**Robotic tool changer pair: product brief**

**Who needs it**
- Plants whose robots swap grippers, weld guns and machining heads several times an hour. Changing by hand stops the cell, and every hose and plug has to be remade.
- One half stays on the robot's wrist. The other stays on a tool.

**Loads and accuracy**
- Payload 180 kg, pull 2,670 N, moment 1,580 Nm about any axis
- Repeatability 0.025 mm
- Five million changes

**Changing and safety**
- Robot air of 4 to 7 bar. Its valve keeps the locking side live in an emergency stop.
- Picks up a tool when the robot arrives 1.5 mm off to the side or 1 mm short
- Keeps hold of the tool if air fails
- Cannot be coupled half a turn wrong
- Reports locked and unlocked at 24 V DC through a four-pin M12 plug

**Services carried across**
- Ten air lines at 7 bar, G1/8 ports
- Two vacuum lines, G1/2 ports
- Four water or oil lines, G1/8 ports: 100 bar in two at a time, or 50 bar in all four. They close themselves on parting; the robot relieves the pressure first.
- Nineteen circuits, 24 V and 2 A each

**Fit**
- Robot and tool faces to ISO 9409-1-100-6-M8
- At most 80 mm between those two faces when coupled
- Each half within 240 x 240 mm, seen along the axis
- Complete pair at most 8 kg

**Environment**
- 5 to 60 °C, with coolant mist and oily dust

**Business**
- 300 pairs a year
- Factory cost at most €2,500 a pair, services included, with tooling written off over the first 600 pairs
- Services can be replaced without taking the changer off the robot
- Processes and suppliers are open

## Design

## What pulls the halves apart

The payload weighs 1.77 kN; the 2,670 N pull leaves 0.9 kN for its acceleration. Fluid adds more. A coupling with a 12 mm bore thrusts with 10 MPa × 113 mm² = 1.13 kN. Two live lines and eight valve springs at 60 N give 2.74 kN. This acts 93.5 mm off the axis, so about the far edge of a 116 mm steel face it tips the joint with 2.74 × 151.5 = 415 Nm. Ten air lines at 7 bar and the face seals add about 1.2 kN, along the top and one side.

The rated moment is far larger. I estimate 7.8 kN on the worst of six locking elements, with the fluid included. That figure still has to be tested.

## Choosing the lock

| Choice | Alternative | Why it loses |
|---|---|---|
| Six 11 mm rollers on flats | Six 11 mm balls on a plain cone | 9.5 kN normal load gives about 9 GPa on a ball, 2.9 GPa on a roller |
| Cam with steep throw, then 6° wedge | 6° all the way | 3.1 mm of roller travel needs 30 mm of stroke; the stack has no room |
| Aluminium bodies, steel lock faces | Steel bodies | Adds about 3.7 kg to a 7 kg pair |
| Bolt-on service modules | Ports in the bodies | A damaged port thread scraps a body and takes the changer off the robot |
| Machined from stock | Die-cast bodies and manifolds | Dies at an assumed €60,000 add €100 a pair, and bores and seal faces still need machining |

## A cam that clamps and also forgives

A 73 mm cylinder in the master gives 0.4 MPa × 4,185 mm² = 1.67 kN at 4 bar and 2.93 kN at 7 bar. A coil spring adds 175 N toward lock. The rod drives a hexagonal cam, which pushes six rollers outward behind the lip of a ring on the tool. The ring's seats slope at 35°, so outward motion pulls the faces together.

With friction of 0.1 everywhere, the clamp is F / [tan 11.7° × (tan 40.7° + 0.1)] = F / 0.199. This gives 9.3 kN at 4 bar and 15.6 kN at 7 bar.

The cam has three working stages:

- **Throw.** 45°, eased to 22°, so that 4 bar can lift the tool through the last millimetre. I estimate 1.55 kN needed at a friction of 0.1, against 1.85 kN available. The margin is gone at 0.14.
- **Land.** It falls away by 2° over 1.7 mm. If air fails and the cam creeps back, the rollers stop in this hollow and the load draws the cam in. The alternative, a spring strong enough to hold the wedge alone, would fight the cylinder at every unlock.
- **Wedge.** 6°. It gains only tan 6° × tan 35° = 0.074 mm of clamp per millimetre of stroke, so the boss flange is ground to within 0.02 mm from the front edges of the roller windows.

The stroke is 11.2 mm. Its last 1.3 mm is a reserve that takes up about 0.1 mm of wear.

## Finding the tool, one way round

Two pins on a 140 mm circle locate the halves. They stand 28 mm long against the boss's 21 mm, so they align the tool before the boss enters the ring. A 7.6 mm tip meets a 15 mm bush mouth, which catches 3.7 mm of side error. One pin sits 2.3° off the diagonal. On a half-turned tool the pins would hold the boss 2.8 mm off the ring's centre, which leaves it only 0.3 mm a side, so the halves cannot couple. The upper pin is relieved along the line between the pins, so pitch errors don't jam it.

The rated torque puts 1,580 / 0.14 = 11.3 kN on each pin. Acting 6 mm in front of the pin's grip, that bends the 11 mm shank to 11,300 × 6 / 131 = 520 MPa at the seat's mouth, and more just inside, which asks for hardened steel. The pressure at the mouth of its seat reaches about 270 MPa. That is almost the yield of 6061, so the bodies are 7075.

## Services that must never hold the faces apart

The steel ring stands 0.2 mm proud. Steel meets steel and the modules stay clear; soft face seals and spring contacts bridge the gap.

The fluid couplings are flat-faced. The tool's nose seals on a sleeve at first touch, and the valves open only 1 and 1.2 mm later. Two live lines and the springs tip a fluid block with 2.74 kN × 22.5 mm = 62 Nm. Its heel therefore bears on the body, held by an M6 tie screw: 10 kN × 8 mm = 80 Nm.

Each signal module has nineteen 26 AWG leads, potted into the bought connector and ending in crimp sockets. A keyed plug pushes all of them onto the contacts' tails, so nothing is soldered inside the module.

Two Hall switches read a ring magnet on the piston through the cylinder wall. "Locked" goes off again if the cam runs out without a tool.

## Making 300 pairs

Only the rubber seals justify moulds. One fluid block serves both halves, as do the signal covers, gaskets and lead plugs.

| Pieces | Material | Process | What it asks of the shape |
|---|---|---|---|
| Bodies | Aluminium 7075-T6 | Milled, hard anodised | Holes square to the faces |
| Boss, ring | Stainless 440C | Turned, milled, hardened, ground | Radii in pocket floors, broken edges |
| Cam | Stainless 440C | Milled, hardened, ground | Straight facets |
| Rollers, pins, bushes | Stainless 440C for the rollers, 420 for the rest | Turned, hardened, ground; one pin's flats milled | Mostly plain diameters |
| Piston | Aluminium 6061-T6 | Turned, groove milled | Grooves open outward or backward |
| Rod, cap | Stainless 303 | Turned, milled | Thread relief |
| Manifolds, fluid blocks, signal housings | Aluminium 6061-T6 | Milled from sawn bar | Straight drillings that meet |
| Coupling sockets, plugs, guides | Stainless 303 | Turned | Seats cut from one end |
| Stems | Stainless 420 | Turned from tempered bar | One chucking |
| Sleeves, poppets | Brass C360 | Turned | Coaxial cones and grooves |
| Insulators, lead plugs | Acetal | Milled | All 19 seats in one set-up |
| Covers, sensor carrier | Aluminium 6061-T6 | Milled from plate | Flat outlines |
| Rod bush | Phosphor bronze | Turned | One chucking |
| Roller springs | Stainless 301 | Laser-cut, bent | Constant thickness |
| Face seals | Nitrile | Compression moulded | Dovetail foot |
| Sleeve seals | Nitrile | Moulded into the sleeve | Groove for the bond |
| Gaskets | Nitrile | Cut from sheet | Flat |
| Lock and valve springs | Spring steel, stainless 304 | Coiled, shot-peened | Plain coils |

Switches, magnet, contacts, connectors, O-rings, lip seal, guide band, circlips and fasteners are bought.

## Building and servicing it

1. Press bushes and dowels into the master body. Insert spring, piston and cap.
2. Screw the boss over the cap and drop in the six robot bolts. Their heads pass the rollers only with the lock open.
3. Clip each roller into its leaf spring and pass it into its window from inside. Push the cam in between them and screw it to the rod.
4. Fit the switches, set them with the lock closed on a gauge ring, and close the cover on its gasket.
5. Screw the ring to the tool body from behind and press in the pins.
6. Dowel and screw on the modules, each fluid block by its tie screw first. Test for leaks, continuity and holding without air.

Each module comes off by its own screws, with the changer still on the robot.

## Check against the brief

| Target | Verdict |
|---|---|
| 180 kg, 2,670 N pull | Not shown with all services live: the 9.3 kN clamp at 4 bar exceeds the 6.6 kN pulling, but 415 + 155 = 570 Nm of tipping exceeds the 540 Nm that keeps the faces shut. How far the edge opens has to be worked out |
| 1,580 Nm | To be tested. The faces stay shut to 9.3 kN × 58 mm = 540 Nm at 4 bar and 905 Nm at 7 bar; beyond that the rollers carry it. Live fluid leaves only 125 Nm of the 540, so the gap at full moment, and whether the seals follow it, must be calculated first |
| 0.025 mm | To be tested, new and worn; the pins have 0.02 mm of play |
| 1.5 mm to the side | Met: 3.7 mm |
| 1 mm short | To be tested at 4 bar; depends on clean, greased rollers. Should friction reach 0.14, the cam's 22° stage must be made flatter |
| Holds without air | To be tested; expect about 0.05 mm of slack |
| One way round | Met: boss 2.8 mm off the ring's centre, with 0.3 mm of room |
| Five million changes | To be tested, after a fatigue sum for the pins' 0.5 mm fillets and the boss's windows |
| Lock signals | Plug and both switches are there; the field at the switches is to be tested. There is no separate tool-present sensor |
| Air, vacuum, fluid, circuits | Counts and ports met; leakage, fluid pressure and drip to be tested. Contacts and connectors are rated 2 A; their warming with all nineteen live is to be tested too |
| ISO faces | Met: six M8 on a 100 mm circle, 63 mm pilot and 8 mm dowel holes on both |
| 80 mm stack | Met: 69.7 mm |
| 240 x 240 mm | Met: 215 high, 208 wide, before hose fittings and mating plugs |
| 8 kg | Met: 7.0 kg estimated |
| 5 to 60 °C, coolant mist | To be tested; nitrile seals but for one silicone lip seal, stainless and anodised surfaces, blackened steel screws |
| Service on the robot | Met for all modules |
| €2,500 at 300 pairs a year | Not costed; stock machining, shared pieces and bought contacts serve it. Release needs a full costing from quotes, seal moulds included |

Four weak spots stay open:

- Two live fluid lines use 415 of the 540 Nm at 4 bar. With the full pull added (2.67 kN × 58 mm = 155 Nm), and the air lines and seals, the face's edge opens. If that gap makes the seals leak, the cylinder or the steel face must grow.
- The worst roller sees about 2.9 GPa on its 7.4 mm of contact, which makes hardness critical: boss, ring, cam and rollers must be 440C at 58 HRC, which 420 doesn't reach. 440C is more brittle, so the boss needs a crack check after hardening.
- The tool's upper manifold and fluid block stand 6.5 mm behind its mounting face, so the tool must leave room there. I have to ask the buyer whether the tools do.
- The fluid passage is only about 10 mm² at its narrowest. The brief names no flow, so the buyer must give one; a larger flow needs larger couplings.

Still open in the model that follows:

- It lists the lock's four kinds of hardened piece in 420. This holds up release, because a 1,580 Nm test on the softer steel would prove nothing.

design.py (build123d, millimetres) builds the pieces and their assembly, and ends with product, the parts list, where each made piece names the folder of its shop programs. Its other words: bodies: what moves as one, the first standing still; joins: how the copies of a body hold; joints: a tree, each at 0 in the pose drawn; after: joints that move first; flexible: thin and springy; stops: copies that meet at the end of a range; followers: pushed along until they touch; springs: their two ends; cables: drawn only; order: each copy with the way it comes from, and how far; show: about six seconds of the product at work; stands: false if it is held, hung or bolted down; mounted: what a wall, door or bench holds; comes_out: pulls right out; hosted: borne by the machine named in part_of; part_of: the larger machine; yearly: how many are made in a year; spec: the ratings, loads, sizes and flows of such a product; turn: leaves its place by turning; drives: what moves each axis; tools: tool points with their payload; tolerances: datums, sizes and fits that matter, by piece. Part 1 of 3:

FILE: design.py
"""Air-operated roller-lock tool changer, 180 kg size: master and tool plate, each with four utility modules.

Each half has its own frame: the origin on the changer's axis in the mating face, z toward the other half, y up.
Sizes along x are given for the master; the tool half has them mirrored (its "hand" is -1).
"""
import math
from dataclasses import dataclass

from build123d import *


X, Y, Z = (1, 0, 0), (0, 1, 0), (0, 0, 1)
NX, NY, NZ = (-1, 0, 0), (0, -1, 0), (0, 0, -1)
SIDES = (-1, 1)
MASTER, TOOL = 1, -1
BREAK = 0.4  # lead-in of bores and spigots
EDGE_BREAK = 0.3  # on the open edges of the steel flange and ring
QUENCH_FILLET = 0.5  # at the floor of pockets in hardened pieces

# Threads: major diameter, pitch, tap drill. The pipe threads are ISO 228.
M2_5, M4, M5, M6, M8 = (2.5, 0.45, 2.05), (4, 0.7, 3.3), (5, 0.8, 4.2), (6, 1, 5), (8, 1.25, 6.8)
M4_FINE, M12_FINE, M20_FINE = (4, 0.5, 3.5), (12, 1, 11), (20, 1, 19)
G1_8, G1_2 = (9.728, 0.907, 8.8), (20.955, 1.814, 19)
G1_8_DEPTH, G1_2_DEPTH = 8, 14  # ports to ISO 1179-1
M2_5_CLEAR, M4_CLEAR, M4_SINK, M5_CLEAR, M5_SINK, M6_CLEAR, M6_SINK = 2.9, 4.5, 7.5, 5.5, 9.5, 6.6, 10.5
DRILL_POINT = 140
DOWEL_D, DOWEL_L, DOWEL_SEAT = 4, 10, 5.5
DOWEL_SLOT_L = 5  # a side module's second dowel lies in a slot that points at the first
DOWEL_FLOAT = 0.1  # a hole whose dowel only clocks the piece is wider by this: in the steel flange and ring, and a top manifold's second

# Both bodies
WIDTH, HEIGHT, FACE_HEIGHT, LEDGE, SEAM = 128, 142, 125, 11, 0.4
THICK = {MASTER: 44.5, TOOL: 25}
SIDE = WIDTH / 2
BOLT_R, PILOT_D, PILOT_H, ROBOT_DOWEL_D, ROBOT_DOWEL_SEAT = 50, 63, 6, 8, 10  # ISO 9409-1-100-6-M8
PILOT_PLAY = 0.03  # h8 in the robot's H7
BOLT_CLEAR = {MASTER: 9, TOOL: 8.4}
FLATS = range(30, 360, 60)  # directions of the hexagon's flats, the rollers and the bolts
DISC_SEAT_D, DISC_D, DISC_SEAT_MOUTH = 116, 115.96, 0.3  # steel flange and ring
DISC_DOWEL_R, DISC_DOWEL_ANGLE = 52, 45
PIN_R, PIN_ANGLES = 70, (135, -42.7)  # one pin is off the diagonal, so that the halves mate one way only
LEDGE_Y, LEDGE_SCREWS, LEDGE_DOWELS = 67.2, (-50, -10, 10, 50), (-30, 30)
SIDE_NEAR, SIDE_FAR = 18, 54  # module threads in both sides
SIDE_SCREW_Z = {MASTER: -4.5, TOOL: -7}
SIDE_DOWEL_Z, SIDE_DOWEL_Y = -15, 36
LABEL_R, LABEL_SIZE, LABEL_CORNER, LABEL_DEPTH = 68.5, (21, 13), 2, 0.4

# Lock boss and rollers
FLANGE_T, NOTCH_W, NOTCH_DEPTH = 13, 14, 9
BOSS_AF, BOSS_D, BOSS_H, BOSS_CHAMFER, BOSS_ROOT = 82, 89, 21, 2, 1
HOLLOW_AF, HOLLOW_CORNER, HOLLOW_CHAMFER = 67.2, 13, 0.4
BOSS_SCREW_ANGLES, BOSS_SCREW_SINK = (120, 300), 6
ROLLER_D, ROLLER_STRAIGHT, ROLLER_L, ROLLER_Z = 11, 12, 22.6, 10.5
NECK_D, NECK_W, NECK_EDGE = 8.5, 4, 0.3
WINDOW_H = ROLLER_D + 0.2
WINDOW_Z = ROLLER_Z - 0.08  # a loaded roller bears on its window's front edge; the flange's face is ground to within 0.02 from these edges
WINDOW_L = ROLLER_STRAIGHT + WINDOW_H + 0.1
LEAF_WELL_D, LEAF_WELL_R = 7.5, 36.2
LEAF_T, LEAF_W, LEAF_BEND, LEAF_SCREW_R, LEAF_PAD = 0.2, 3.5, 1, 29, 6
LEAF_RISE, LEAF_KNEE, LEAF_LINK, LEAF_WRAP, LEAF_PRELOAD = 85, 65, 0.4, 235, 18  # degrees, but for the link; the foot overhangs the cap and gives, so the eye runs level

# Cam. Its throw is eased at the end, so that 4 bar lifts 180 kg through the last millimetre. Its land falls away behind the crest:
# without air the load draws the cam in, not out. Its wedge clamps with 9.3 kN at 4 bar and 15.6 kN at 7 bar, friction counted.
# The rated moment and two fluid lines together drive the wedge back with 0.9 kN at a friction of 0.05; 4 bar and the spring hold 1.85 kN.
# Run right out, its nose stays clear of a tool's pilot to ISO 9409-1, 63 x 6.
CAM_Z, CAM_T, CAM_NOSE_AF = 17, 14, 57
CAM_FACETS = dict(bevel=(0.8, 74), throw=(0.95, 45), ease=(2.2, 22), land=(1.7, -2), wedge=(3.4, 6))  # length and slope, from the nose back
CAM_BACK_CHAMFER = 4.5
CAM_SCREW_HEAD = 17.92  # ISO 10642 M8
DRIVE_AF, DRIVE_CORNER, DRIVE_H, DRIVE_DEPTH, DRIVE_PLAY = 13, 3.5, 4, 4.3, 0.15  # square on the rod

# Cylinder
BORE_D, BORE_FLOOR, SPRING_FLOOR, STROKE = 73, -41, -48, 11.2
LOCKED, WEAR_RESERVE = -0.3, 1.3  # as drawn the rollers are on the wedge, just past their first touch on a tool; the cam goes on to clamp it, and further without one
TAKE_UP = 1  # the wedge goes on by this as the rollers seat in their windows, and boss, rollers and ring give under the clamp
CLAMPED = LOCKED + TAKE_UP
RUN_OUT = CLAMPED + WEAR_RESERVE
UNLOCKED = RUN_OUT - STROKE
CAP_SEAT_D, CAP_D, CAP_T, CAP_KEY_H, CAP_HUB_D, CAP_HUB_H = 75, 74.94, 4.5, 2, 34, 5
CAP_SEAT_DEPTH = CAP_T + 0.1  # the flange always seats on the body, not on the cap
CAP_GROOVE = (72.7, -1.25, -3.25)  # diameter, from, to
ROD_D, ROD_BUSH_D, ROD_BUSH_PRESS, ROD_BUSH_PLAY, ROD_PASS_D = 19.97, 26, 0.06, 0.09, 20.3  # pressing in takes half of the play
ROD_GLAND = (23.5, -0.9, -3.6)
ROD_TAIL, ROD_RELIEF_D, ROD_RELIEF_W, ROD_LEAD = 14.5, 10.5, 1.6, 0.5
PISTON_D, PISTON_HUB_D, PISTON_L, PISTON_FRONT, PISTON_BACK = 72.6, 28, 18.8, -0.8, -11.7
PISTON_SEAL_GROOVE, PISTON_BAND_GROOVE = (68.6, -3.3, -6.6), (70, -7.6, -10.7)
MAGNET_OD, MAGNET_ID, MAGNET_T, MAGNET_PLAY = 72.4, 69.4, 1.5, 0.1
LOCK_SPRING_D, LOCK_SPRING_WIRE, LOCK_SPRING_COILS, LOCK_SPRING_FREE = 40, 3.2, 2, 42  # shot-peened; 175 N when wedged, twice the drag of the seals
SPRING_SEAT_D, SPRING_SEAT_Z = 41, -3.5
PISTON_STOP_D = 46  # the crown's raised face meets the cap, and backs the spring's groove; the raised heel meets the bore's floor
PISTON_Z = -FLANGE_T - CAP_T - RUN_OUT
PISTON_HEEL = BORE_FLOOR - PISTON_Z - UNLOCKED  # the hub stays clear of the spring seat's thin floor
LOCK_SPRING_L = PISTON_Z + SPRING_SEAT_Z - SPRING_FLOOR
ROD_L = CAM_Z - CAM_T - PISTON_Z
AIR_Y, AIR_Z, AIR_D, AIR_RISER_X, UNLOCK_Z, LOCK_Z = 12, -36.5, 3, 50, -18.9, -39.2

# Lock sensing
COVER_Y, COVER_Z, COVER_SIZE, COVER_T, COVER_CORNER, COVER_SEAM = -10.5, -23.5, (45, 23), 4, 2.2, 0.15
COVER_SCREWS = ((COVER_Y, COVER_Z), *((7.2, COVER_Z + s * 7.5) for s in SIDES))
COVER_SINK_D, COVER_SINK = 5, 2.7
SENSOR_PLUG_Y = -23.5
COVER_SEAT = (42, COVER_SIZE[1])  # of the gasket; the cover bears on a ledge at each end
PLUG_ROOM_D, PLUG_ROOM_DEPTH = 13, 14
# A switch senses the field along its own axis, of one pole only: none level with the magnet, over 3 mT with the magnet 1 to 4 behind it.
# So "locked" is on from the end of the cam's land along its wedge, and off again if the cam runs out, having missed the ring or worn away.
SENSOR_Y, SENSOR_AHEAD = -2.5, {CLAMPED: 1.7, UNLOCKED: 1.5}
SENSORS = [(SENSOR_Y, PISTON_Z + PISTON_FRONT - MAGNET_T / 2 + lift + ahead) for lift, ahead in SENSOR_AHEAD.items()]
CARRIER_SCREW, CARRIER_SET = (4, COVER_Z), 0.5  # the carrier is set by this much either way along the stroke
CARRIER_LOBE, CARRIER_T, CARRIER_DEPTH, SENSOR_NOSE, SENSOR_L = 4.1, 3.5, 19, 6.5, 12.5
WIREWAY_Z, WIREWAY_Y, WIREWAY_W, WIREWAY_DEPTH = (-18, -29), -11.5, 4.4, 11
WIREWAY_L = 22

# Tool plate and guidance
RING_T, RING_AF, RING_CORNER, RING_MOUTH = 9, 82.6, 14, 2
RING_SEAT_ANGLE, RING_SEAT_W, RING_SEAT_FILLET = 35, 3.2, 1  # the rollers' seat behind the lip
GAP = 0.2  # the ring stands proud by this, so that steel meets steel and the modules stay clear
RING_DEPTH = RING_T - GAP
RING_SCREW_R, RING_SCREW_ANGLES, RING_SCREW_SINK = 52, (60, 120, 240, 300), 9.6
CAVITY_D, CAVITY_DEPTH, CAVITY_FILLET = 90, 21.5, 2
PIN_D, PIN_L, PIN_TIP_D, PIN_TIP_L, PIN_ROOT = 11, 28, 7.6, 3, 0.5
PIN_PLAY = 0.02  # sets the repeatability of 0.025; the bushes are honed to size once pressed in
DIAMOND_REACH, DIAMOND_ANGLE = 3.9, 25  # four flats relieve the upper pin along the line to the lower one
PIN_COLLAR_D, PIN_COLLAR_UP, PIN_COLLAR_DOWN, PIN_SHANK = 13.4, 0.5, 1.5, 24
BUSH_HEAD_D, BUSH_HEAD_T, BUSH_D, BUSH_L, BUSH_MOUTH = 18, 1.5, 15, 20, 2
PRESS = 0.04  # interference of the ground pins and bushes in their reamed seats

# Air and vacuum manifolds, on top
TOP_Y, TOP_T, TOP_SINK = 107.3, {MASTER: 42, TOOL: 31.5}, 7.5
TOP_AIR_X, TOP_AIR_PITCH, TOP_AIR_Y, TOP_AIR_D = -56, 13.75, (95.3, 83.1), 5.3
TOP_PORT_Z = {MASTER: (-32, -11.5), TOOL: (-23.5, -11.5)}
VACUUM_X, VACUUM_Y, VACUUM_D, VACUUM_PORT_Z = (11.5, 47), 87.2, 15, {MASTER: -20.5, TOOL: -18.5}
SPIGOT_D, SPIGOT_H, SPIGOT_CHAMFER, SPIGOT_SEAT_D, SPIGOT_SEAT_DEPTH = 30, 5, 0.4, 30.6, 5
# Face seals of 50 Shore: docking squeezes them by 13 to 17 %, with 0.5 kN in all, and they then fill 85 % of their room at most
SMALL_SEAL, SIDE_SEAL = (10, 2.5), (14.5, 1.7)  # diameter and depth of their pockets
SPIGOT_LAND_D, SPIGOT_STEP, VACUUM_SEAL_D = 24, 2, 29  # a vacuum seal lies round its spigot's land
SEAL_PROUD, SEAL_ROOM, DOVETAIL = GAP + 0.4, 1.5, 76  # a seal's bore is wider than its way by the room, and a dovetail keeps it

# Air manifolds, at the side
BLOCK_W, BLOCK_H, BLOCK_T, BLOCK_AIR_D, BLOCK_PORT_Z, BLOCK_SINK = 30, 117, 19, 9.5, -11.5, 6.7
BLOCK_AIR = [(x, s * y) for s in SIDES for x, y in ((80.2, 9), (76.2, 27), (80.2, 47.6))]

# Fluid blocks, below
FLUID_Y, FLUID_T, FLUID_SINK = -106, 24.5, 4.4
# Two lines at 100 bar tip a block about its ledge with 62 N m; an M6 tie screw, tightened to 10 kN, holds its heel to the body with 80 N m
TIE_Z, TIE_SINK, TIE_DEPTH, HEEL_FLOAT = -16.5, 6, 12.5, 0.1  # the dowels' holes are larger by the float, so that the heel seats
RIB_T, RIB_TOP, RIB_SHOULDER, RIB_BOTTOM, RIB_SLOPE, FLUID_PORT_Y = 31.5, -75.5, -78.5, -97, 5, -88
VALVE_Y, VALVE_PITCH, SCALLOP_R, SCALLOP_DEPTH, VALVE_FLOOR = -93.5, 32, 17.5, 8, -22
VALVE_X = [VALVE_PITCH * (k - 1.5) for k in range(4)]
VALVE_AF, VALVE_HEX_D, COLLAR_D, COLLAR_Z = 22, 24.6, 28, -6.5
VALVE_NECK_D, VALVE_NECK_Z, VALVE_THREAD_Z, VALVE_GLAND_D = 18.2, -10.4, -17, 20.6
# A coupling seals on the sleeve's face, at first touch and up to 0.4 off centre; its two valves open only 1 and 1.2 further on
SOCKET_FACE, SOCKET_END = -1, -20.5
SOCKET_MOUTH_D, SOCKET_MOUTH_Z, SOCKET_BORE, SOCKET_FLOOR, SOCKET_GROOVE = 15.8, -6, 12, -15.5, (14.6, -6.8, -8.8)
NOSE_D, NOSE_Z, STEP_D, STEP_Z, PLUG_HEX_Z = 15, 3.7, 18, -1, -3
PLUG_BORE, PLUG_END, PLUG_GROOVE = 13, -18, (13.6, -15.4, -16.5)  # groove to DIN 472
PLUG_MOUTH_D, SLEEVE_MOUTH_D, TIP_PLAY, TIP_SUNK = 8, 7.4, 0.2, 0.2
PLUG_LAND, SLEEVE_LAND, THROAT_D, THROAT_Z, SEAL_LEAD = 0.5, 0.3, 9.5, 1.2, 25  # the O-rings enter their bores over cones of this angle
SLEEVE_HEAD_D, SLEEVE_HEAD_Z, SLEEVE_D, SLEEVE_BORE, SLEEVE_SKIRT_D, SLEEVE_END = 15.6, -3, 11.95, 6.4, 10.3, -11.5
BEAD_GROOVE, BEAD_DEPTH, BEAD_BED, BEAD_W, BEAD_PROUD = (8.6, 11.6), 1.5, 0.8, 0.8, 0.25  # the seal in the sleeve's face
STEM_D, STEM_END, STEM_RELIEF, STEM_SLOT = 5, -21, (3.2, 1), (1, 0.8)
STEM_GROOVE, STEM_COLLAR_D, STEM_COLLAR_Z = (4.7, -2.4, -3.7), 6.2, -4
POPPET_GROOVE, POPPET_COLLAR_D, POPPET_COLLAR_Z = (7.8, 2.3, 1), 9.4, -0.5
POPPET_HUB_D, POPPET_HUB_Z, POPPET_TAIL_D = 7.4, -2, 2.95
GUIDE_D, GUIDE_T, GUIDE_BORE, FLOW_D, GUIDE_FLOW_R, SOCKET_FLOW_R = 12.9, 3, 3, 3, 4.1, 4.4
VALVE_SPRING_D, VALVE_SPRING_WIRE, VALVE_SPRING_COILS, VALVE_SPRING_L, VALVE_SPRING_FREE = 10, 1.2, 4, 12, 18.5  # shot-peened; 43 N when shut
SLEEVE_STROKE = NOSE_Z + SOCKET_FACE - GAP
POPPET_STROKE = SLEEVE_STROKE - 2 * TIP_SUNK
GUIDE_Z = POPPET_COLLAR_Z - VALVE_SPRING_L

# Signal modules
SIGNAL_X, SIGNAL_Y, SIGNAL_H = -81, 36, 46
SIGNAL_W, SIGNAL_T = {MASTER: 40.5, TOOL: 46}, {MASTER: 35.5, TOOL: 20.5}
SIGNAL_GRIP, SIGNAL_NOTCH_R = {MASTER: 34, TOOL: 33.3}, 4
CONNECTOR_Z, CONNECTOR_TAIL = {MASTER: -21, TOOL: -10.25}, 6
TURRET_D, TURRET_H, RECESS_D, RECESS_DEPTH, DRAIN_W = 27.5, 4, 31, 6, 3
INSERT_D, INSERT_FACE = 20.5, {MASTER: 5.5, TOOL: -RECESS_DEPTH}
ROOM_X, ROOM_SIZE, ROOM_CORNER, ROOM_FLOOR = -84, (30, 24), 3.5, -8
INSERT_SQUARE, INSERT_CORNER, INSERT_CHANNEL, INSERT_BACK = 23.8, 4, 19, {MASTER: -13.5, TOOL: -9.5}
INSERT_GLAND = (22, 1.3)  # diameter and depth of the room for the O-ring round an insulator's nose
LEAD_PLUG_SIZE, LEAD_PLUG_CORNER, LEAD_PLUG_T, CRIMP_D = (22.7, 18.7), 2, 3.5, 2
LEAD_PLUG_KEY = 2  # its outline is off centre by this, so that it goes into the room one way only
LID_SIZE, LID_CORNER, LID_T, LID_SCREW_PITCH, LID_SCREW_HEAD = (34, 41), 3.5, 2.5, (20, 32), 5.6
GASKET_SIZE, GASKET_T, GASKET_SEAT, GASKET_PLAY = (33, 27), 1, 0.8, 0.4
CONTACT_RINGS = ((0, 1, 0), (3.6, 6, 0), (7, 12, 15))  # radius, count, first angle
CONTACT_D, CONTACT_TIP, CONTACT_TAIL, CONTACT_TAIL_D = 1.9, -2.5, 2, 1.2
CONTACT_SHANK_D = 1.5  # the step to it takes the spring contact's push
PLUNGER_D, PLUNGER_Z, PLUNGER_T, PLUNGER_WELL_D, BARREL_D, BARREL_Z = 2.8, 4.8, 1.2, 3, 2.2, 1
CONTACT_PRESS, BARB_PRESS, BARB_L = 0.03, 0.09, 0.8
SEAT_POSITION = 0.04  # zone of the 19 seats in an insulator and in its lead plug, each cut in one set-up, so that all tails meet their sockets
CONTACT_STROKE = PLUNGER_Z + CONTACT_TIP - GAP
CUP_SCALE = {MASTER: 0.48, TOOL: 0.55}  # the connectors repeat the contacts' pattern at this scale
CUP_L = dict(master=0, tool=0, sensor=2)  # the signal connectors come with their leads potted in

BOOK_ANGLE, BOOK_REACH, STANDOFF = 90, 101, 45
DOCKED = STANDOFF - GAP
AXIS_HEIGHT = COLLAR_D / 2 - VALVE_Y


def sin(angle):
    return math.sin(math.radians(angle))


def cos(angle):
    return math.cos(math.radians(angle))


def tan(angle):
    return math.tan(math.radians(angle))


def polar(r, angles, z, hand=MASTER):
    return [(hand * r * cos(a), r * sin(a), z) for a in angles]


def contacts(scale=1):
    return [(scale * r * cos(a + k * 360 / n), scale * r * sin(a + k * 360 / n)) for r, n, a in CONTACT_RINGS for k in range(n)]


def cam_slopes():
    """Each facet's front and back edge, as (radius, z) from the cam's nose."""
    slopes, front = {}, (CAM_NOSE_AF / 2, 0)
    for name, (length, angle) in CAM_FACETS.items():
        slopes[name] = front, (front[0] + length * tan(angle), front[1] - length)
        front = slopes[name][1]
    return slopes


CAM_SLOPES = cam_slopes()
CAM_AF = 2 * CAM_SLOPES["wedge"][1][0]


def roller_radius(lift):
    """Distance of a roller's axis from the changer's, with the cam moved by lift from where it is drawn."""
    z, r, reach = ROLLER_Z - CAM_Z - lift, ROLLER_D / 2, []
    for name, ((radius, front), (_, back)) in CAM_SLOPES.items():
        angle = CAM_FACETS[name][1]
        touch = min(max(z - r * sin(angle), back), front)
        if abs(touch - z) < r:
            reach.append(radius + (front - touch) * tan(angle) + math.sqrt(r ** 2 - (touch - z) ** 2))
    return max(reach)


ROLLER_R = roller_radius(0)
RING_LIP = ROLLER_Z - ROLLER_D / 2 / cos(RING_SEAT_ANGLE) + (RING_AF / 2 - roller_radius(LOCKED)) * tan(RING_SEAT_ANGLE)
RING_SEAT_END = RING_LIP + RING_SEAT_W * tan(RING_SEAT_ANGLE)


# ---------------------------------------------------------------- features

@dataclass(frozen=True)
class Holes:
    """Like holes: their mouths, the way they run, and the depth of their full diameter."""
    name: str
    spots: list
    way: tuple
    d: float
    depth: float
    flat: bool = False  # no drill point
    mouth: float = 0  # chamfer
    pitch: float = 0
    core: float = 0  # drill before the tap or reamer
    core_depth: float = 0

    def places(self, down=0):
        """A place in each hole, so far down, with z pointing out of it."""
        across = Y if self.way in (X, NX) else X
        return [Plane(Vector(s) + Vector(self.way) * down, across, -Vector(self.way)).location for s in self.spots]


def tapped(name, spots, way, thread, depth, flat=False, core_depth=0, mouth=0.3):
    d, pitch, core = thread
    return Holes(name, spots, way, d, depth, flat, mouth, pitch, core, core_depth or round(depth + 1.5 * pitch + 0.1, 1))


def reamed(name, spots, way, d, depth, flat=False, mouth=0.3):
    return Holes(name, spots, way, d, depth, flat, mouth, 0, d - 0.2, depth + 0.6)


def section(*points):
    """Half section about z, from (radius, z) points."""
    with BuildSketch(Plane.XZ) as half:
        Polygon(*points, align=None)
    return half.sketch


def drill(*patterns):
    for h in patterns:
        r, core, end = h.d / 2, (h.core or h.d) / 2, h.core_depth or h.depth
        point = 0 if h.flat else core / math.tan(math.radians(DRILL_POINT / 2))
        wall = [(0, 0), (r + h.mouth, 0), (r, -h.mouth), (r, -h.depth), (core, -h.depth), (core, -end), (0, -end - point)]
        with BuildPart(mode=Mode.PRIVATE) as hole:
            revolve(section(*dict.fromkeys(wall)), Axis.Z)
        with Locations(*h.places()):
            add(hole.part, mode=Mode.SUBTRACT)


def groove(d, start, end, open_to):
    """A turned groove with its floor at diameter d."""
    revolve(section((d / 2, start), (open_to / 2, start), (open_to / 2, end), (d / 2, end)), Axis.Z, mode=Mode.SUBTRACT)


def dovetail(pockets):
    """Undercuts the walls of flat pockets."""
    with Locations(*pockets.places()):
        Cone(pockets.d / 2 + pockets.depth / tan(DOVETAIL), pockets.d / 2, pockets.depth, align=(Align.CENTER, Align.CENTER, Align.MAX), mode=Mode.SUBTRACT)


def hexagon(af, corner, z):
    with BuildSketch(Plane.XY.offset(z)) as shape:
        RegularPolygon(af / 2, 6, major_radius=False)
        if corner:
            fillet(shape.vertices(), corner)
    return shape.sketch


def hollow_corner(af):
    """Cam and cap follow the boss's hollow at an even distance."""
    return HOLLOW_CORNER - (HOLLOW_AF - af) / 2


def side_plane(x):
    """A sketch plane square to x, whose two coordinates are y and z."""
    return Plane.YZ.offset(x)


def level(part, z):
    """The edges that lie in the plane at z."""
    return part.edges().filter_by(lambda e: abs(e.bounding_box().min.Z - z) + e.bounding_box().size.Z < 1e-3)


# ---------------------------------------------------------------- bodies

def ledge_spots(xs, sides, z):
    return [(x, s * LEDGE_Y, z) for s in sides for x in xs]


def side_spots(side, ys, z):
    return [(side * SIDE, y, z) for y in ys]


def module_holes(hand):
    """Threads and dowel holes for the four modules. The threads next to the steel disc run through into its seat."""
    z, signal, air = SIDE_SCREW_Z[hand], (hand, 0, 0), (-hand, 0, 0)
    near = (-SIDE_NEAR, SIDE_NEAR)
    return dict(
        ledge=tapped("ledge threads", ledge_spots(LEDGE_SCREWS, SIDES, -LEDGE), NZ, M4, 11 if hand == MASTER else THICK[TOOL] - LEDGE + 1.5),
        ledge_dowels=reamed("ledge dowels", ledge_spots(LEDGE_DOWELS, SIDES, -LEDGE), NZ, DOWEL_D, DOWEL_SEAT),
        tie=tapped("fluid block's tie thread", [(0, -HEIGHT / 2, TIE_Z)], Y, M6, TIE_DEPTH, flat=True),
        signal_near=tapped("inner module threads", side_spots(-hand, near, z), signal, M4, 11.5, mouth=0.6),
        signal_upper=tapped("upper module thread", side_spots(-hand, [SIDE_FAR], z), signal, M4, 13 if hand == MASTER else 7.8, flat=True, mouth=0.6),
        signal_lower=tapped("lower module thread", side_spots(-hand, [-SIDE_FAR], z), signal, M4, 7.8, mouth=0.6),
        signal_dowels=reamed("signal module dowels", side_spots(-hand, (SIDE_NEAR, SIDE_FAR), SIDE_DOWEL_Z), signal, DOWEL_D, DOWEL_SEAT),
        air_near=tapped("inner module threads", side_spots(hand, near, z), air, M4, 11.5, mouth=0.6),
        air_far=tapped("outer module threads", side_spots(hand, (-SIDE_FAR, SIDE_FAR), z), air, M4, 4.5, flat=True, mouth=0.6),
        air_dowels=reamed("air module dowels", side_spots(hand, (-SIDE_DOWEL_Y, SIDE_DOWEL_Y), SIDE_DOWEL_Z), air, DOWEL_D, DOWEL_SEAT))


def label_place(hand):
    return Location(polar(LABEL_R, [225], 0, hand)[0], -hand * 45)


def body_block(hand, seat_depth):
    """The block with its ledges, label recess and the seat of its steel disc."""
    with BuildPart() as block:
        with BuildSketch():
            Rectangle(WIDTH, FACE_HEIGHT)
        extrude(amount=-LEDGE)
        with BuildSketch(Plane.XY.offset(-LEDGE)):
            Rectangle(WIDTH, HEIGHT)
        extrude(amount=LEDGE - THICK[hand])
        with BuildSketch():
            with Locations(label_place(hand)):
                RectangleRounded(*LABEL_SIZE, LABEL_CORNER)
        extrude(amount=-LABEL_DEPTH, mode=Mode.SUBTRACT)
        drill(Holes("disc seat", [(0, 0, 0)], NZ, DISC_SEAT_D, seat_depth, flat=True, mouth=DISC_SEAT_MOUTH))
    return block.part


CYLINDER = [Holes("cap seat", [(0, 0, -FLANGE_T)], NZ, CAP_SEAT_D, CAP_SEAT_DEPTH, flat=True, mouth=0.8),
            Holes("cylinder", [(0, 0, -FLANGE_T - CAP_SEAT_DEPTH)], NZ, BORE_D, -BORE_FLOOR - FLANGE_T - CAP_SEAT_DEPTH, flat=True, mouth=BREAK),
            Holes("spring seat", [(0, 0, BORE_FLOOR)], NZ, SPRING_SEAT_D, BORE_FLOOR - SPRING_FLOOR, flat=True)]
PORT_FLOOR = SIDE - 9.5
MASTER_HOLES = module_holes(MASTER) | dict(
    bolts=Holes("robot bolts", polar(BOLT_R, FLATS, -FLANGE_T), NZ, BOLT_CLEAR[MASTER], THICK[MASTER] - FLANGE_T + 0.3),
    boss=tapped("boss threads", polar(BOLT_R, BOSS_SCREW_ANGLES, -FLANGE_T), NZ, M4, 10.5),
    boss_dowel=reamed("boss dowel", polar(DISC_DOWEL_R, [DISC_DOWEL_ANGLE], -FLANGE_T), NZ, DOWEL_D, DOWEL_SEAT),
    bush_heads=Holes("bush heads", polar(PIN_R, PIN_ANGLES, 0), NZ, BUSH_HEAD_D + 0.1, BUSH_HEAD_T, flat=True),
    bushes=reamed("bush seats", polar(PIN_R, PIN_ANGLES, -BUSH_HEAD_T), NZ, BUSH_D, BUSH_L - 1, flat=True),
    pin_room=Holes("room for the pins", polar(PIN_R, PIN_ANGLES, -BUSH_L - 1), NZ, PIN_D + 0.5, PIN_L - BUSH_L + 1),
    robot_dowel=reamed("robot dowel", polar(BOLT_R, [0], -THICK[MASTER]), Z, ROBOT_DOWEL_D, ROBOT_DOWEL_SEAT),
    ports=tapped("lock and unlock ports", side_spots(1, (-AIR_Y, AIR_Y), AIR_Z), NX, G1_8, G1_8_DEPTH, flat=True, core_depth=SIDE - PORT_FLOOR),
    lock_way=Holes("lock air way", [(PORT_FLOOR, -AIR_Y, LOCK_Z)], NX, AIR_D, 21),
    unlock_link=Holes("unlock air link", [(PORT_FLOOR, AIR_Y, AIR_Z)], NX, AIR_D, PORT_FLOOR - AIR_RISER_X + 0.5),
    riser_plug=tapped("riser plug", [(AIR_RISER_X, AIR_Y, -FLANGE_T)], NZ, M4, 4.3),
    riser=Holes("unlock air riser", [(AIR_RISER_X, AIR_Y, -FLANGE_T)], NZ, AIR_D, -AIR_Z - FLANGE_T + 1),
    way_plug=tapped("air way plug", side_spots(1, [AIR_Y], UNLOCK_Z), NX, M4, 6),
    unlock_way=Holes("unlock air way", side_spots(1, [AIR_Y], UNLOCK_Z), NX, AIR_D, 30.5),
    cover=tapped("sensor cover threads", [(COVER_T + GASKET_SEAT - SIDE, *s) for s in COVER_SCREWS], X, M2_5, 5),
    carrier=tapped("carrier thread", [(CARRIER_DEPTH - SIDE, *CARRIER_SCREW)], X, M2_5, 5.3),
    sensors=Holes("switch wells", [(CARRIER_DEPTH - SIDE, *s) for s in SENSORS], X, M4_FINE[0] + 2 * CARRIER_SET, SENSOR_NOSE + 0.2, flat=True))


def carrier_outline(x, lobe):
    with BuildSketch(side_plane(x)) as outline:
        Polygon(*SENSORS, CARRIER_SCREW, align=None)
        offset(amount=lobe)
    return outline.sketch


def make_master_body():
    back = -THICK[MASTER]
    with BuildPart() as body:
        add(body_block(MASTER, FLANGE_T))
        with BuildSketch(Plane.XY.offset(back)):
            Circle((PILOT_D - PILOT_PLAY) / 2)
        extrude(amount=-PILOT_H)
        chamfer(level(body, back - PILOT_H), 2 * BREAK)
        drill(*CYLINDER)
        for size, depth in ((COVER_SIZE, COVER_T), (COVER_SEAT, COVER_T + GASKET_SEAT)):
            with BuildSketch(side_plane(-SIDE)):
                with Locations((COVER_Y, COVER_Z)):
                    RectangleRounded(*size, COVER_CORNER)
            extrude(amount=depth, mode=Mode.SUBTRACT)
        extrude(carrier_outline(-SIDE, CARRIER_LOBE + CARRIER_SET), CARRIER_DEPTH, X, mode=Mode.SUBTRACT)
        with BuildSketch(side_plane(-SIDE)):
            with Locations((SENSOR_PLUG_Y, COVER_Z)):
                Circle(PLUG_ROOM_D / 2)
        extrude(amount=PLUG_ROOM_DEPTH, mode=Mode.SUBTRACT)
        with BuildSketch(side_plane(-SIDE)):
            with Locations(*[(WIREWAY_Y, z) for z in WIREWAY_Z]):
                SlotOverall(WIREWAY_L, WIREWAY_W)
        extrude(amount=WIREWAY_DEPTH, mode=Mode.SUBTRACT)
        drill(*MASTER_HOLES.values())
    return body.part


TOOL_PINS = polar(PIN_R, PIN_ANGLES, 0, TOOL)
TOOL_PILOT = Holes("pilot bore", [(0, 0, -THICK[TOOL])], Z, PILOT_D, THICK[TOOL] - CAVITY_DEPTH + 1, flat=True, mouth=2 * BREAK)
TOOL_HOLES = module_holes(TOOL) | dict(
    bolts=Holes("tool bolts", polar(BOLT_R, FLATS, -RING_DEPTH), NZ, BOLT_CLEAR[TOOL], THICK[TOOL] - RING_DEPTH + 0.3),
    ring=Holes("ring screws", polar(RING_SCREW_R, RING_SCREW_ANGLES, -RING_DEPTH), NZ, M5_CLEAR, THICK[TOOL] - RING_DEPTH + 0.3),
    ring_heads=Holes("ring screw heads", polar(RING_SCREW_R, RING_SCREW_ANGLES, -THICK[TOOL]), Z, M5_SINK, RING_SCREW_SINK, flat=True),
    knock_outs=Holes("knock-outs behind the dowels", ledge_spots(LEDGE_DOWELS, SIDES, -LEDGE), NZ, M4[2], THICK[TOOL] - LEDGE + 0.3),
    ring_dowel=reamed("ring dowel", polar(DISC_DOWEL_R, [DISC_DOWEL_ANGLE], -RING_DEPTH, TOOL), NZ, DOWEL_D, DOWEL_SEAT),
    collars=Holes("pin collars", TOOL_PINS, NZ, PIN_COLLAR_D + 0.1, PIN_COLLAR_DOWN, flat=True),
    pins=reamed("pin seats", polar(PIN_R, PIN_ANGLES, -PIN_COLLAR_DOWN, TOOL), NZ, PIN_D, THICK[TOOL] - 1, mouth=PIN_ROOT),
    tool_dowels=reamed("tool dowels", polar(BOLT_R, (0, 180), -THICK[TOOL]), Z, ROBOT_DOWEL_D, ROBOT_DOWEL_SEAT))


def make_tool_body():
    with BuildPart() as body:
        add(body_block(TOOL, RING_DEPTH))
        with BuildSketch():
            Circle(CAVITY_D / 2)
        extrude(amount=-CAVITY_DEPTH, mode=Mode.SUBTRACT)
        fillet(level(body, -CAVITY_DEPTH), CAVITY_FILLET)
        drill(TOOL_PILOT, *TOOL_HOLES.values())
    return body.part


# ---------------------------------------------------------------- lock

BOSS_HOLES = dict(
    bolts=Holes("robot bolts", polar(BOLT_R, FLATS, -FLANGE_T), Z, BOLT_CLEAR[MASTER], FLANGE_T - NOTCH_DEPTH + 0.3),
    screws=Holes("retaining screws", polar(BOLT_R, BOSS_SCREW_ANGLES, -FLANGE_T), Z, M4_CLEAR, FLANGE_T - BOSS_SCREW_SINK + 0.3),
    heads=Holes("retaining screw heads", polar(BOLT_R, BOSS_SCREW_ANGLES, 0), NZ, 8, BOSS_SCREW_SINK, flat=True, mouth=EDGE_BREAK),
    wells=Holes("wells for the roller springs", polar(LEAF_WELL_R, FLATS, -FLANGE_T), Z, LEAF_WELL_D, FLANGE_T + ROLLER_Z - 4),
    dowel=reamed("dowel", polar(DISC_DOWEL_R, [DISC_DOWEL_ANGLE], -FLANGE_T), Z, DOWEL_D + DOWEL_FLOAT, DOWEL_SEAT))


def boss_wall(reach, plane):
    """Section of the boss's wall at that distance from the axis: a radius at the root and a chamfer at the end."""
    with BuildSketch(plane) as wall:
        with BuildLine():
            Polyline((reach, BOSS_ROOT), (reach, BOSS_H - BOSS_CHAMFER), (reach - BOSS_CHAMFER, BOSS_H), (DISC_D / 2, BOSS_H), (DISC_D / 2, 0), (reach + BOSS_ROOT, 0))
            RadiusArc((reach + BOSS_ROOT, 0), (reach, BOSS_ROOT), BOSS_ROOT)
        make_face()
    return wall.sketch


def make_lock_boss():
    with BuildPart() as boss:
        with BuildSketch(Plane.XY.offset(-FLANGE_T)):
            Circle(DISC_D / 2)
        extrude(amount=FLANGE_T + BOSS_H)
        chamfer(level(boss, -FLANGE_T), BREAK)
        revolve(boss_wall(BOSS_D / 2, Plane.XZ), Axis.Z, mode=Mode.SUBTRACT)
        for angle in FLATS:
            extrude(boss_wall(BOSS_AF / 2, Plane.XZ.rotated((0, 0, angle))), BOSS_D / 4, both=True, mode=Mode.SUBTRACT)
        extrude(hexagon(HOLLOW_AF, HOLLOW_CORNER, -FLANGE_T), FLANGE_T + BOSS_H, mode=Mode.SUBTRACT)
        chamfer([w for z in (-FLANGE_T, BOSS_H) for f in boss.faces().filter_by_position(Axis.Z, z, z) for w in f.inner_wires().edges()], HOLLOW_CHAMFER)
        with BuildSketch():
            with PolarLocations(BOLT_R + NOTCH_W / 2, len(FLATS), FLATS[0]):
                SlotCenterToCenter(NOTCH_W, NOTCH_W)
        extrude(amount=-NOTCH_DEPTH, mode=Mode.SUBTRACT)
        fillet(level(boss, -NOTCH_DEPTH).filter_by(lambda e: math.hypot(*tuple(e @ 0.5)[:2]) < DISC_D / 2 - 1), QUENCH_FILLET)
        flange_face = boss.faces().filter_by(Plane.XY).sort_by(lambda f: abs(f.center().Z))[0]
        chamfer(flange_face.outer_wire().edges(), EDGE_BREAK)
        with BuildSketch(*[side_plane(0).rotated((0, 0, angle)) for angle in FLATS]):
            with Locations((0, WINDOW_Z)):
                SlotOverall(WINDOW_L, WINDOW_H)
        extrude(amount=BOSS_D / 2, mode=Mode.SUBTRACT)
        flats = boss.faces().filter_by(GeomType.PLANE).filter_by(lambda f: abs(f.normal_at().dot(f.center()) - BOSS_AF / 2) < 1e-3)
        chamfer([edge for flat in flats for edge in flat.inner_wires().edges()], EDGE_BREAK)
        drill(*BOSS_HOLES.values())
        fillet(level(boss, -BOSS_SCREW_SINK).filter_by(lambda e: e.radius > M4_CLEAR / 2 + 1), QUENCH_FILLET)
    return boss.part


RING_HOLES = dict(
    bolts=tapped("tool bolt threads", polar(BOLT_R, FLATS, -RING_T), Z, M8, RING_T + 2.6),
    screws=tapped("ring screw threads", polar(RING_SCREW_R, RING_SCREW_ANGLES, -RING_T), Z, M5, 6.4, flat=True),
    dowel=reamed("dowel", polar(DISC_DOWEL_R, [DISC_DOWEL_ANGLE], -RING_T, TOOL), Z, DOWEL_D + DOWEL_FLOAT, DOWEL_SEAT))


def make_lock_ring():
    with BuildPart() as ring:
        with BuildSketch():
            Circle(DISC_D / 2)
        extrude(amount=-RING_T)
        chamfer(level(ring, -RING_T), BREAK)
        chamfer(level(ring, 0), EDGE_BREAK)
        extrude(hexagon(RING_AF, RING_CORNER, 0), -RING_T, mode=Mode.SUBTRACT)
        fillet(ring.faces().sort_by(Axis.Z)[-1].inner_wires().edges(), RING_MOUTH)
        relief = hexagon(RING_AF + 2 * RING_SEAT_W, RING_CORNER + RING_SEAT_W, -RING_SEAT_END)
        extrude(relief, RING_SEAT_END - RING_T, mode=Mode.SUBTRACT)
        extrude(relief, RING_SEAT_END - RING_LIP, taper=90 - RING_SEAT_ANGLE, mode=Mode.SUBTRACT)
        fillet(level(ring, -RING_SEAT_END), RING_SEAT_FILLET)
        drill(*RING_HOLES.values())
        chamfer(level(ring, 0).filter_by(GeomType.CIRCLE).filter_by(lambda e: e.radius < M8[0]), EDGE_BREAK)
    return ring.part


CAM_HOLE = Holes("cam screw", [(0, 0, 0)], NZ, 8.5, CAM_T, mouth=(CAM_SCREW_HEAD - 8.5) / 2)


def cam_outline(radius, z):
    return hexagon(2 * radius, hollow_corner(2 * radius), z)


def make_cam():
    with BuildPart() as cam:
        crest, wedge_end = CAM_SLOPES["land"][0], CAM_SLOPES["wedge"][1]
        extrude(cam_outline(*crest), CAM_FACETS["land"][0], taper=-CAM_FACETS["land"][1])
        mirror(about=Plane.XY.offset(crest[1]), mode=Mode.REPLACE)  # the land narrows toward the back
        for name in ("ease", "throw", "bevel", "wedge"):
            extrude(cam_outline(*CAM_SLOPES[name][1]), CAM_FACETS[name][0], taper=CAM_FACETS[name][1])
        extrude(cam_outline(*wedge_end), -CAM_T - wedge_end[1])
        chamfer(level(cam, -CAM_T), CAM_BACK_CHAMFER)  # spreads the rollers as the cam is put in
        with BuildSketch(Plane.XY.offset(-CAM_T)):
            RectangleRounded(DRIVE_AF + DRIVE_PLAY, DRIVE_AF + DRIVE_PLAY, DRIVE_CORNER)
        extrude(amount=DRIVE_DEPTH, mode=Mode.SUBTRACT)
        fillet(level(cam, DRIVE_DEPTH - CAM_T), QUENCH_FILLET)
        chamfer(cam.faces().sort_by(Axis.Z)[0].inner_wires().edges(), BREAK)
        drill(CAM_HOLE)
    return cam.part


def make_roller():
    with BuildPart() as roller:
        with BuildSketch(Plane.XZ):
            SlotCenterToCenter(ROLLER_STRAIGHT, ROLLER_D, rotation=90)
            Rectangle(ROLLER_D, ROLLER_L, align=(Align.MIN, Align.CENTER), mode=Mode.INTERSECT)
        revolve(axis=Axis.Z)
        groove(NECK_D, NECK_W / 2, -NECK_W / 2, ROLLER_D + 1)
        fillet([level(roller, s * NECK_W / 2).sort_by(SortBy.RADIUS)[-1] for s in SIDES], NECK_EDGE)
    return roller.part


# The roller spring's middle line, from its screw: foot, bend, stem, knee, link, and the eye round the roller's neck
LEAF_Z = CAP_KEY_H - FLANGE_T
LEAF_MID, LEAF_EYE = LEAF_BEND + LEAF_T / 2, NECK_D / 2 + 0.03 + LEAF_T / 2
LEAF_EXIT = LEAF_RISE - LEAF_KNEE
LEAF_STEM = (ROLLER_Z - LEAF_Z - LEAF_T / 2 - LEAF_EYE * cos(LEAF_EXIT) - LEAF_LINK * sin(LEAF_EXIT) - LEAF_MID * (1 + cos(LEAF_EXIT) - 2 * cos(LEAF_RISE))) / sin(LEAF_RISE)
LEAF_FOOT = ROLLER_R - LEAF_SCREW_R + LEAF_EYE * sin(LEAF_EXIT) - LEAF_LINK * cos(LEAF_EXIT) - LEAF_MID * (2 * sin(LEAF_RISE) - sin(LEAF_EXIT)) - LEAF_STEM * cos(LEAF_RISE)


def make_roller_spring():
    with BuildPart() as leaf:
        with BuildLine(Plane.XZ) as middle:
            foot = Line((0, LEAF_T / 2), (LEAF_FOOT, LEAF_T / 2))
            bend = JernArc(foot @ 1, foot % 1, LEAF_MID, LEAF_RISE)
            stem = PolarLine(bend @ 1, LEAF_STEM, LEAF_RISE)
            knee = JernArc(stem @ 1, stem % 1, LEAF_MID, -LEAF_KNEE)
            link = PolarLine(knee @ 1, LEAF_LINK, LEAF_EXIT)
            JernArc(link @ 1, link % 1, LEAF_EYE, LEAF_WRAP)
        with BuildSketch(Plane.YZ):
            Rectangle(LEAF_W, LEAF_T, align=(Align.CENTER, Align.MIN))
        sweep(path=middle.line)
        with BuildSketch():
            Circle(LEAF_PAD / 2)
        extrude(amount=LEAF_T)
        Hole(M2_5_CLEAR / 2)
    return leaf.part


# ---------------------------------------------------------------- cylinder

def shouldered(*steps):
    """A turned outline from (diameter, from, to, chamfer at its start, chamfer at its end) steps, running toward -z.
    A negative chamfer opens a bore."""
    points = []
    for d, start, end, first, last in steps:
        points += [(d / 2 - first, start), (d / 2, start - abs(first)), (d / 2, end + abs(last)), (d / 2 - last, end)]
    return list(dict.fromkeys(points))


def turned(outside, inside=None):
    revolve(section(*outside, *reversed(inside or [(0, outside[0][1]), (0, outside[-1][1])])), Axis.Z)


MAGNET_Z = PISTON_FRONT - MAGNET_T
PISTON_OUTSIDE = shouldered((PISTON_STOP_D, 0, PISTON_FRONT, 0, 0), (MAGNET_ID - MAGNET_PLAY, PISTON_FRONT, MAGNET_Z, 0.3, 0),
                            (PISTON_D, MAGNET_Z, PISTON_BACK, 0, BREAK), (PISTON_STOP_D, PISTON_BACK, PISTON_HEEL, 0, 0),
                            (PISTON_HUB_D, PISTON_HEEL, -PISTON_L, 0, BREAK))
PISTON_THREAD = tapped("rod thread", [(0, 0, 0)], NZ, M12_FINE, ROD_TAIL + 1.5, flat=True, mouth=0.5)


def make_piston():
    with BuildPart() as piston:
        turned(PISTON_OUTSIDE)
        groove(*PISTON_SEAL_GROOVE, BORE_D)
        groove(*PISTON_BAND_GROOVE, BORE_D)
        groove(PISTON_HUB_D, SPRING_SEAT_Z, PISTON_HEEL, SPRING_SEAT_D)
        drill(PISTON_THREAD)
    return piston.part


ROD_OUTSIDE = shouldered((ROD_D, ROD_L + DRIVE_H, 0, 0, BREAK), (M12_FINE[0], 0, -ROD_TAIL, 0, 0.7))
ROD_THREAD = tapped("cam screw thread", [(0, 0, ROD_L + DRIVE_H)], NZ, M8, 12.5, mouth=0.5)


def make_piston_rod():
    with BuildPart() as rod:
        turned(ROD_OUTSIDE)
        groove(ROD_RELIEF_D, 0, -ROD_RELIEF_W, ROD_D)
        with BuildSketch(Plane.XY.offset(ROD_L)):
            Circle(ROD_D)
            RectangleRounded(DRIVE_AF, DRIVE_AF, DRIVE_CORNER, mode=Mode.SUBTRACT)
        extrude(amount=DRIVE_H, mode=Mode.SUBTRACT)
        chamfer(level(rod, ROD_L).filter_by(lambda e: e.length > 2 * ROD_D), ROD_LEAD)  # leads into the rod seal
        chamfer(level(rod, ROD_L + DRIVE_H), BREAK)
        drill(ROD_THREAD)
    return rod.part


CAP_OUTSIDE = shouldered((CAP_HUB_D, CAP_HUB_H, CAP_KEY_H, BREAK, 0), (CAP_D, CAP_KEY_H, -CAP_T, 0, 0.3))
CAP_INSIDE = shouldered((ROD_BUSH_D, CAP_HUB_H, 0, -BREAK, 0), (ROD_PASS_D, 0, -CAP_T, 0, -0.2))
CAP_THREADS = tapped("roller spring threads", polar(LEAF_SCREW_R, FLATS, CAP_KEY_H), NZ, M2_5, 4.5, mouth=0.15)


def make_cylinder_cap():
    with BuildPart() as cap:
        turned(CAP_OUTSIDE, CAP_INSIDE)
        groove(*CAP_GROOVE, CAP_SEAT_D)
        groove(*ROD_GLAND, ROD_D)
        with BuildSketch():
            Circle(CAP_SEAT_D / 2)
            add(hexagon(CAM_AF, hollow_corner(CAM_AF), 0), mode=Mode.SUBTRACT)  # keys the cap to the boss
        extrude(amount=CAP_KEY_H, mode=Mode.SUBTRACT)
        drill(CAP_THREADS)
    return cap.part


ROD_BUSH_OUTSIDE = shouldered((ROD_BUSH_D + ROD_BUSH_PRESS, CAP_HUB_H, 0, 0, BREAK))
ROD_BUSH_INSIDE = shouldered((ROD_D + ROD_BUSH_PLAY, CAP_HUB_H, 0, -0.3, -0.3))


def make_rod_bush():
    with BuildPart() as bush:
        turned(ROD_BUSH_OUTSIDE, ROD_BUSH_INSIDE)
    return bush.part


def tube(outer, inner, length):
    with BuildPart() as ring:
        with BuildSketch():
            Circle(outer / 2)
            Circle(inner / 2, mode=Mode.SUBTRACT)
        extrude(amount=length)
    return ring.part


def make_lock_spring():
    return tube(LOCK_SPRING_D, LOCK_SPRING_D - 2 * LOCK_SPRING_WIRE, LOCK_SPRING_L)


# ---------------------------------------------------------------- guidance

PIN_OUTSIDE = [(PIN_TIP_D / 2, PIN_L), *shouldered(
    (PIN_D - PIN_PLAY, PIN_L - PIN_TIP_L, PIN_COLLAR_UP, 0, 0), (PIN_COLLAR_D, PIN_COLLAR_UP, -PIN_COLLAR_DOWN, 0.3, 0), (PIN_D + PRESS, -PIN_COLLAR_DOWN, -PIN_SHANK, 0, 0.6))]


def make_guide_pin():
    with BuildPart() as pin:
        turned(PIN_OUTSIDE)
        fillet([level(pin, z).sort_by(SortBy.RADIUS)[0] for z in (PIN_COLLAR_UP, -PIN_COLLAR_DOWN)], PIN_ROOT)
    return pin.part


def make_diamond_pin():
    """Its x lies along the line to the round pin."""
    with BuildPart() as pin:
        add(make_guide_pin())
        for angle in (DIAMOND_ANGLE, -DIAMOND_ANGLE, 180 + DIAMOND_ANGLE, 180 - DIAMOND_ANGLE):
            with BuildSketch(Plane.XZ.rotated((0, 0, angle))) as flat:
                with Locations((DIAMOND_REACH, PIN_COLLAR_UP)):
                    Rectangle(PIN_D, PIN_L, align=(Align.MIN, Align.MIN))
                fillet(flat.vertices(), PIN_ROOT)
            extrude(amount=PIN_D, both=True, mode=Mode.SUBTRACT)
    return pin.part


BUSH_OUTSIDE = shouldered((BUSH_HEAD_D, 0, -BUSH_HEAD_T, 0.3, 0), (BUSH_D + PRESS, -BUSH_HEAD_T, -BUSH_L, 0, 0.5))

BUSH_INSIDE = shouldered((PIN_D, 0, -BUSH_L, -BUSH_MOUTH, 0))


def make_guide_bush():
    with BuildPart() as bush:
        turned(BUSH_OUTSIDE, BUSH_INSIDE)
    return bush.part


# ---------------------------------------------------------------- lock sensing; both plates lie with z out of the master's side

def from_cover(y, z, height):
    return y - COVER_Y, COVER_Z - z, height


COVER_OUTLINE = (*(v - 2 * COVER_SEAM for v in COVER_SIZE), COVER_CORNER)
COVER_HOLES = dict(
    screws=Holes("screws", [from_cover(*s, 0) for s in COVER_SCREWS], NZ, M2_5_CLEAR, COVER_T + 0.3),
    heads=Holes("screw heads", [from_cover(*s, 0) for s in COVER_SCREWS], NZ, COVER_SINK_D, COVER_SINK, flat=True),
    plug=tapped("plug thread", [from_cover(SENSOR_PLUG_Y, COVER_Z, 0)], NZ, M12_FINE, COVER_T + 2, flat=True))
COVER_GASKET = (*(v - GASKET_PLAY for v in COVER_SEAT), COVER_CORNER)
COVER_GASKET_HOLES = [(spot[:2], h.d) for h in (COVER_HOLES["screws"], COVER_HOLES["plug"]) for spot in h.spots]
CARRIER_THREADS = tapped("switch threads", [from_cover(*s, CARRIER_T) for s in SENSORS], NZ, M4_FINE, CARRIER_T + 1)
CARRIER_CORNERS = [from_cover(*s, 0)[:2] for s in (*SENSORS, CARRIER_SCREW)]
CARRIER_SLOT = (M2_5_CLEAR, M2_5_CLEAR + 2 * CARRIER_SET)


def make_sensor_cover():
    with BuildPart() as cover:
        with BuildSketch():
            RectangleRounded(*COVER_OUTLINE)
        extrude(amount=-COVER_T)
        drill(*COVER_HOLES.values())
    return cover.part


def make_sensor_gasket():
    with BuildPart() as gasket:
        with BuildSketch():
            RectangleRounded(*COVER_GASKET)
            for spot, d in COVER_GASKET_HOLES:
                with Locations(spot):
                    Circle(d / 2, mode=Mode.SUBTRACT)
        extrude(amount=GASKET_T)
    return gasket.part


def make_sensor_carrier():
    with BuildPart() as carrier:
        with BuildSketch():
            Polygon(*CARRIER_CORNERS, align=None)
            offset(amount=CARRIER_LOBE)
            with Locations(CARRIER_CORNERS[-1]):
                SlotOverall(*CARRIER_SLOT[::-1], rotation=90, mode=Mode.SUBTRACT)
        extrude(amount=CARRIER_T, dir=Z)
        drill(CARRIER_THREADS)
    return carrier.part


# ---------------------------------------------------------------- manifolds

TONGUE_Y = FACE_HEIGHT / 2 + SEAM
RABBET_Y = {1: HEIGHT / 2 + SEAM, -1: HEIGHT / 2}  # a fluid block's heel bears on the body's side


def ledge_block(side, end, thick):
    """A module for the upper (1) or lower (-1) ledge: a bar with a tongue that lies on the ledge."""
    with BuildPart() as bar:
        with BuildSketch(Plane.YZ):
            Polygon((side * TONGUE_Y, 0), (end, 0), (end, -thick), (side * RABBET_Y[side], -thick), (side * RABBET_Y[side], -LEDGE), (side * TONGUE_Y, -LEDGE), align=None)
        extrude(amount=SIDE, both=True)
    return bar.part


def tongue_holes(side, sink, plays):
    return dict(
        screws=Holes("screws", ledge_spots(LEDGE_SCREWS, [side], 0), NZ, M4_CLEAR, LEDGE + 0.3),
        heads=Holes("screw heads", ledge_spots(LEDGE_SCREWS, [side], 0), NZ, M4_SINK, sink, flat=True),
        **{name: reamed(name, ledge_spots([x], [side], -LEDGE), Z, DOWEL_D + play, DOWEL_L - DOWEL_SEAT + 0.5)
           for name, x, play in zip(("first dowel", "second dowel"), LEDGE_DOWELS, plays)})


def top_holes(hand):
    holes, face = tongue_holes(1, TOP_SINK, (0, DOWEL_FLOAT)), SPIGOT_H if hand == MASTER else -SPIGOT_SEAT_DEPTH
    air = [(hand * (TOP_AIR_X + k * TOP_AIR_PITCH), TOP_AIR_Y[k % 2], TOP_PORT_Z[hand][k % 2]) for k in range(4)]
    for row, name in enumerate(("upper", "lower")):
        ways = air[row::2]
        holes[name] = Holes(f"{name} air ways", [(x, y, 0) for x, y, z in ways], NZ, TOP_AIR_D, 1 - ways[0][2])
        holes[f"{name} risers"] = Holes(f"{name} air risers", [(x, TOP_Y, z) for x, y, z in ways], NY, TOP_AIR_D, TOP_Y - ways[0][1] + 1)
    holes["air ports"] = tapped("air ports", [(x, TOP_Y, z) for x, y, z in air], NY, G1_8, G1_8_DEPTH, flat=True, mouth=0)
    holes["vacuum"] = Holes("vacuum ways", [(hand * x, VACUUM_Y, face) for x in VACUUM_X], NZ, VACUUM_D, face - VACUUM_PORT_Z[hand])
    holes["vacuum ports"] = tapped("vacuum ports", [(hand * x, TOP_Y, VACUUM_PORT_Z[hand]) for x in VACUUM_X], NY, G1_2, G1_2_DEPTH, True, TOP_Y - VACUUM_Y + 4, 0)
    if hand == MASTER:
        holes["small seals"] = Holes("air seal pockets", [(x, y, 0) for x, y, z in air], NZ, *SMALL_SEAL, flat=True, mouth=0.2)
    return holes


SPIGOT_SHOULDER, SPIGOT_NECK_D = SPIGOT_H - SPIGOT_STEP, SPIGOT_LAND_D - 2 * SPIGOT_STEP / tan(DOVETAIL)
SPIGOT_SEATS = Holes("spigot seats", [(-x, VACUUM_Y, 0) for x in VACUUM_X], NZ, SPIGOT_SEAT_D, SPIGOT_SEAT_DEPTH, flat=True, mouth=BREAK)


def make_master_top_manifold():
    with BuildPart() as manifold:
        add(ledge_block(1, TOP_Y, TOP_T[MASTER]))
        with BuildSketch():
            with Locations(*[(x, VACUUM_Y) for x in VACUUM_X]):
                Circle(SPIGOT_D / 2)
        extrude(amount=SPIGOT_SHOULDER)
        chamfer(level(manifold, SPIGOT_SHOULDER), SPIGOT_CHAMFER)
        with Locations(*[(x, VACUUM_Y, SPIGOT_SHOULDER) for x in VACUUM_X]):
            Cone(SPIGOT_NECK_D / 2, SPIGOT_LAND_D / 2, SPIGOT_STEP, align=(Align.CENTER, Align.CENTER, Align.MIN))
        drill(*top_holes(MASTER).values())
        dovetail(top_holes(MASTER)["small seals"])
    return manifold.part


def make_tool_top_manifold():
    with BuildPart() as manifold:
        add(ledge_block(1, TOP_Y, TOP_T[TOOL]))
        drill(SPIGOT_SEATS, *top_holes(TOOL).values())
    return manifold.part


def dowel_slot(dowel, y):
    """The room for a side module's second dowel, at y: as wide and deep as the first one's hole, with the same lead-in."""
    x, _, z = dowel.spots[0]
    with BuildPart(mode=Mode.PRIVATE) as room:
        for grow, depth, taper in ((0, dowel.depth, 0), (2 * dowel.mouth, dowel.mouth, 45)):
            with BuildSketch(Plane((x, y, z), Y, dowel.way)):
                SlotOverall(DOWEL_SLOT_L + grow, dowel.d + grow)
            extrude(amount=depth, taper=taper)
    return room.part


def side_holes(hand):
    outer, inward = hand * (SIDE + BLOCK_W), (-hand, 0, 0)
    screws = [(outer, s * SIDE_NEAR, SIDE_SCREW_Z[hand]) for s in SIDES]
    holes = dict(
        ways=Holes("air ways", [(hand * x, y, 0) for x, y in BLOCK_AIR], NZ, BLOCK_AIR_D, BLOCK_T - 2.5 if hand == MASTER else BLOCK_T / 2, flat=True),
        screws=Holes("screws", side_spots(hand, (-SIDE_NEAR, SIDE_NEAR), SIDE_SCREW_Z[hand]), (hand, 0, 0), M4_CLEAR, BLOCK_W - BLOCK_SINK + 0.3),
        heads=Holes("screw heads", screws, inward, M4_SINK, BLOCK_SINK, flat=True),
        dowel=reamed("dowel", side_spots(hand, [-SIDE_DOWEL_Y], SIDE_DOWEL_Z), (hand, 0, 0), DOWEL_D, DOWEL_L - DOWEL_SEAT + 0.5))
    if hand == MASTER:
        holes["seals"] = Holes("seal pockets", holes["ways"].spots, NZ, *SIDE_SEAL, flat=True, mouth=0.2)
        holes["ports"] = tapped("air ports", [(outer, y, BLOCK_PORT_Z) for x, y in BLOCK_AIR], inward, G1_8, G1_8_DEPTH, True, BLOCK_W / 2 + 1)
    else:  # in the back, since the screw heads leave no 15 mm flats for fittings in the side
        holes["ports"] = tapped("air ports", [(hand * x, y, -BLOCK_T) for x, y in BLOCK_AIR], Z, G1_8, G1_8_DEPTH, True, BLOCK_T / 2 + 0.5)
    return holes


def side_manifold(hand):
    with BuildPart() as manifold:
        with BuildSketch():
            with Locations((hand * (SIDE + BLOCK_W / 2), 0)):
                Rectangle(BLOCK_W, BLOCK_H)
        extrude(amount=-BLOCK_T)
        add(dowel_slot(side_holes(hand)["dowel"], SIDE_DOWEL_Y), mode=Mode.SUBTRACT)
        drill(*side_holes(hand).values())
        if hand == MASTER:
            dovetail(side_holes(hand)["seals"])
    return manifold.part
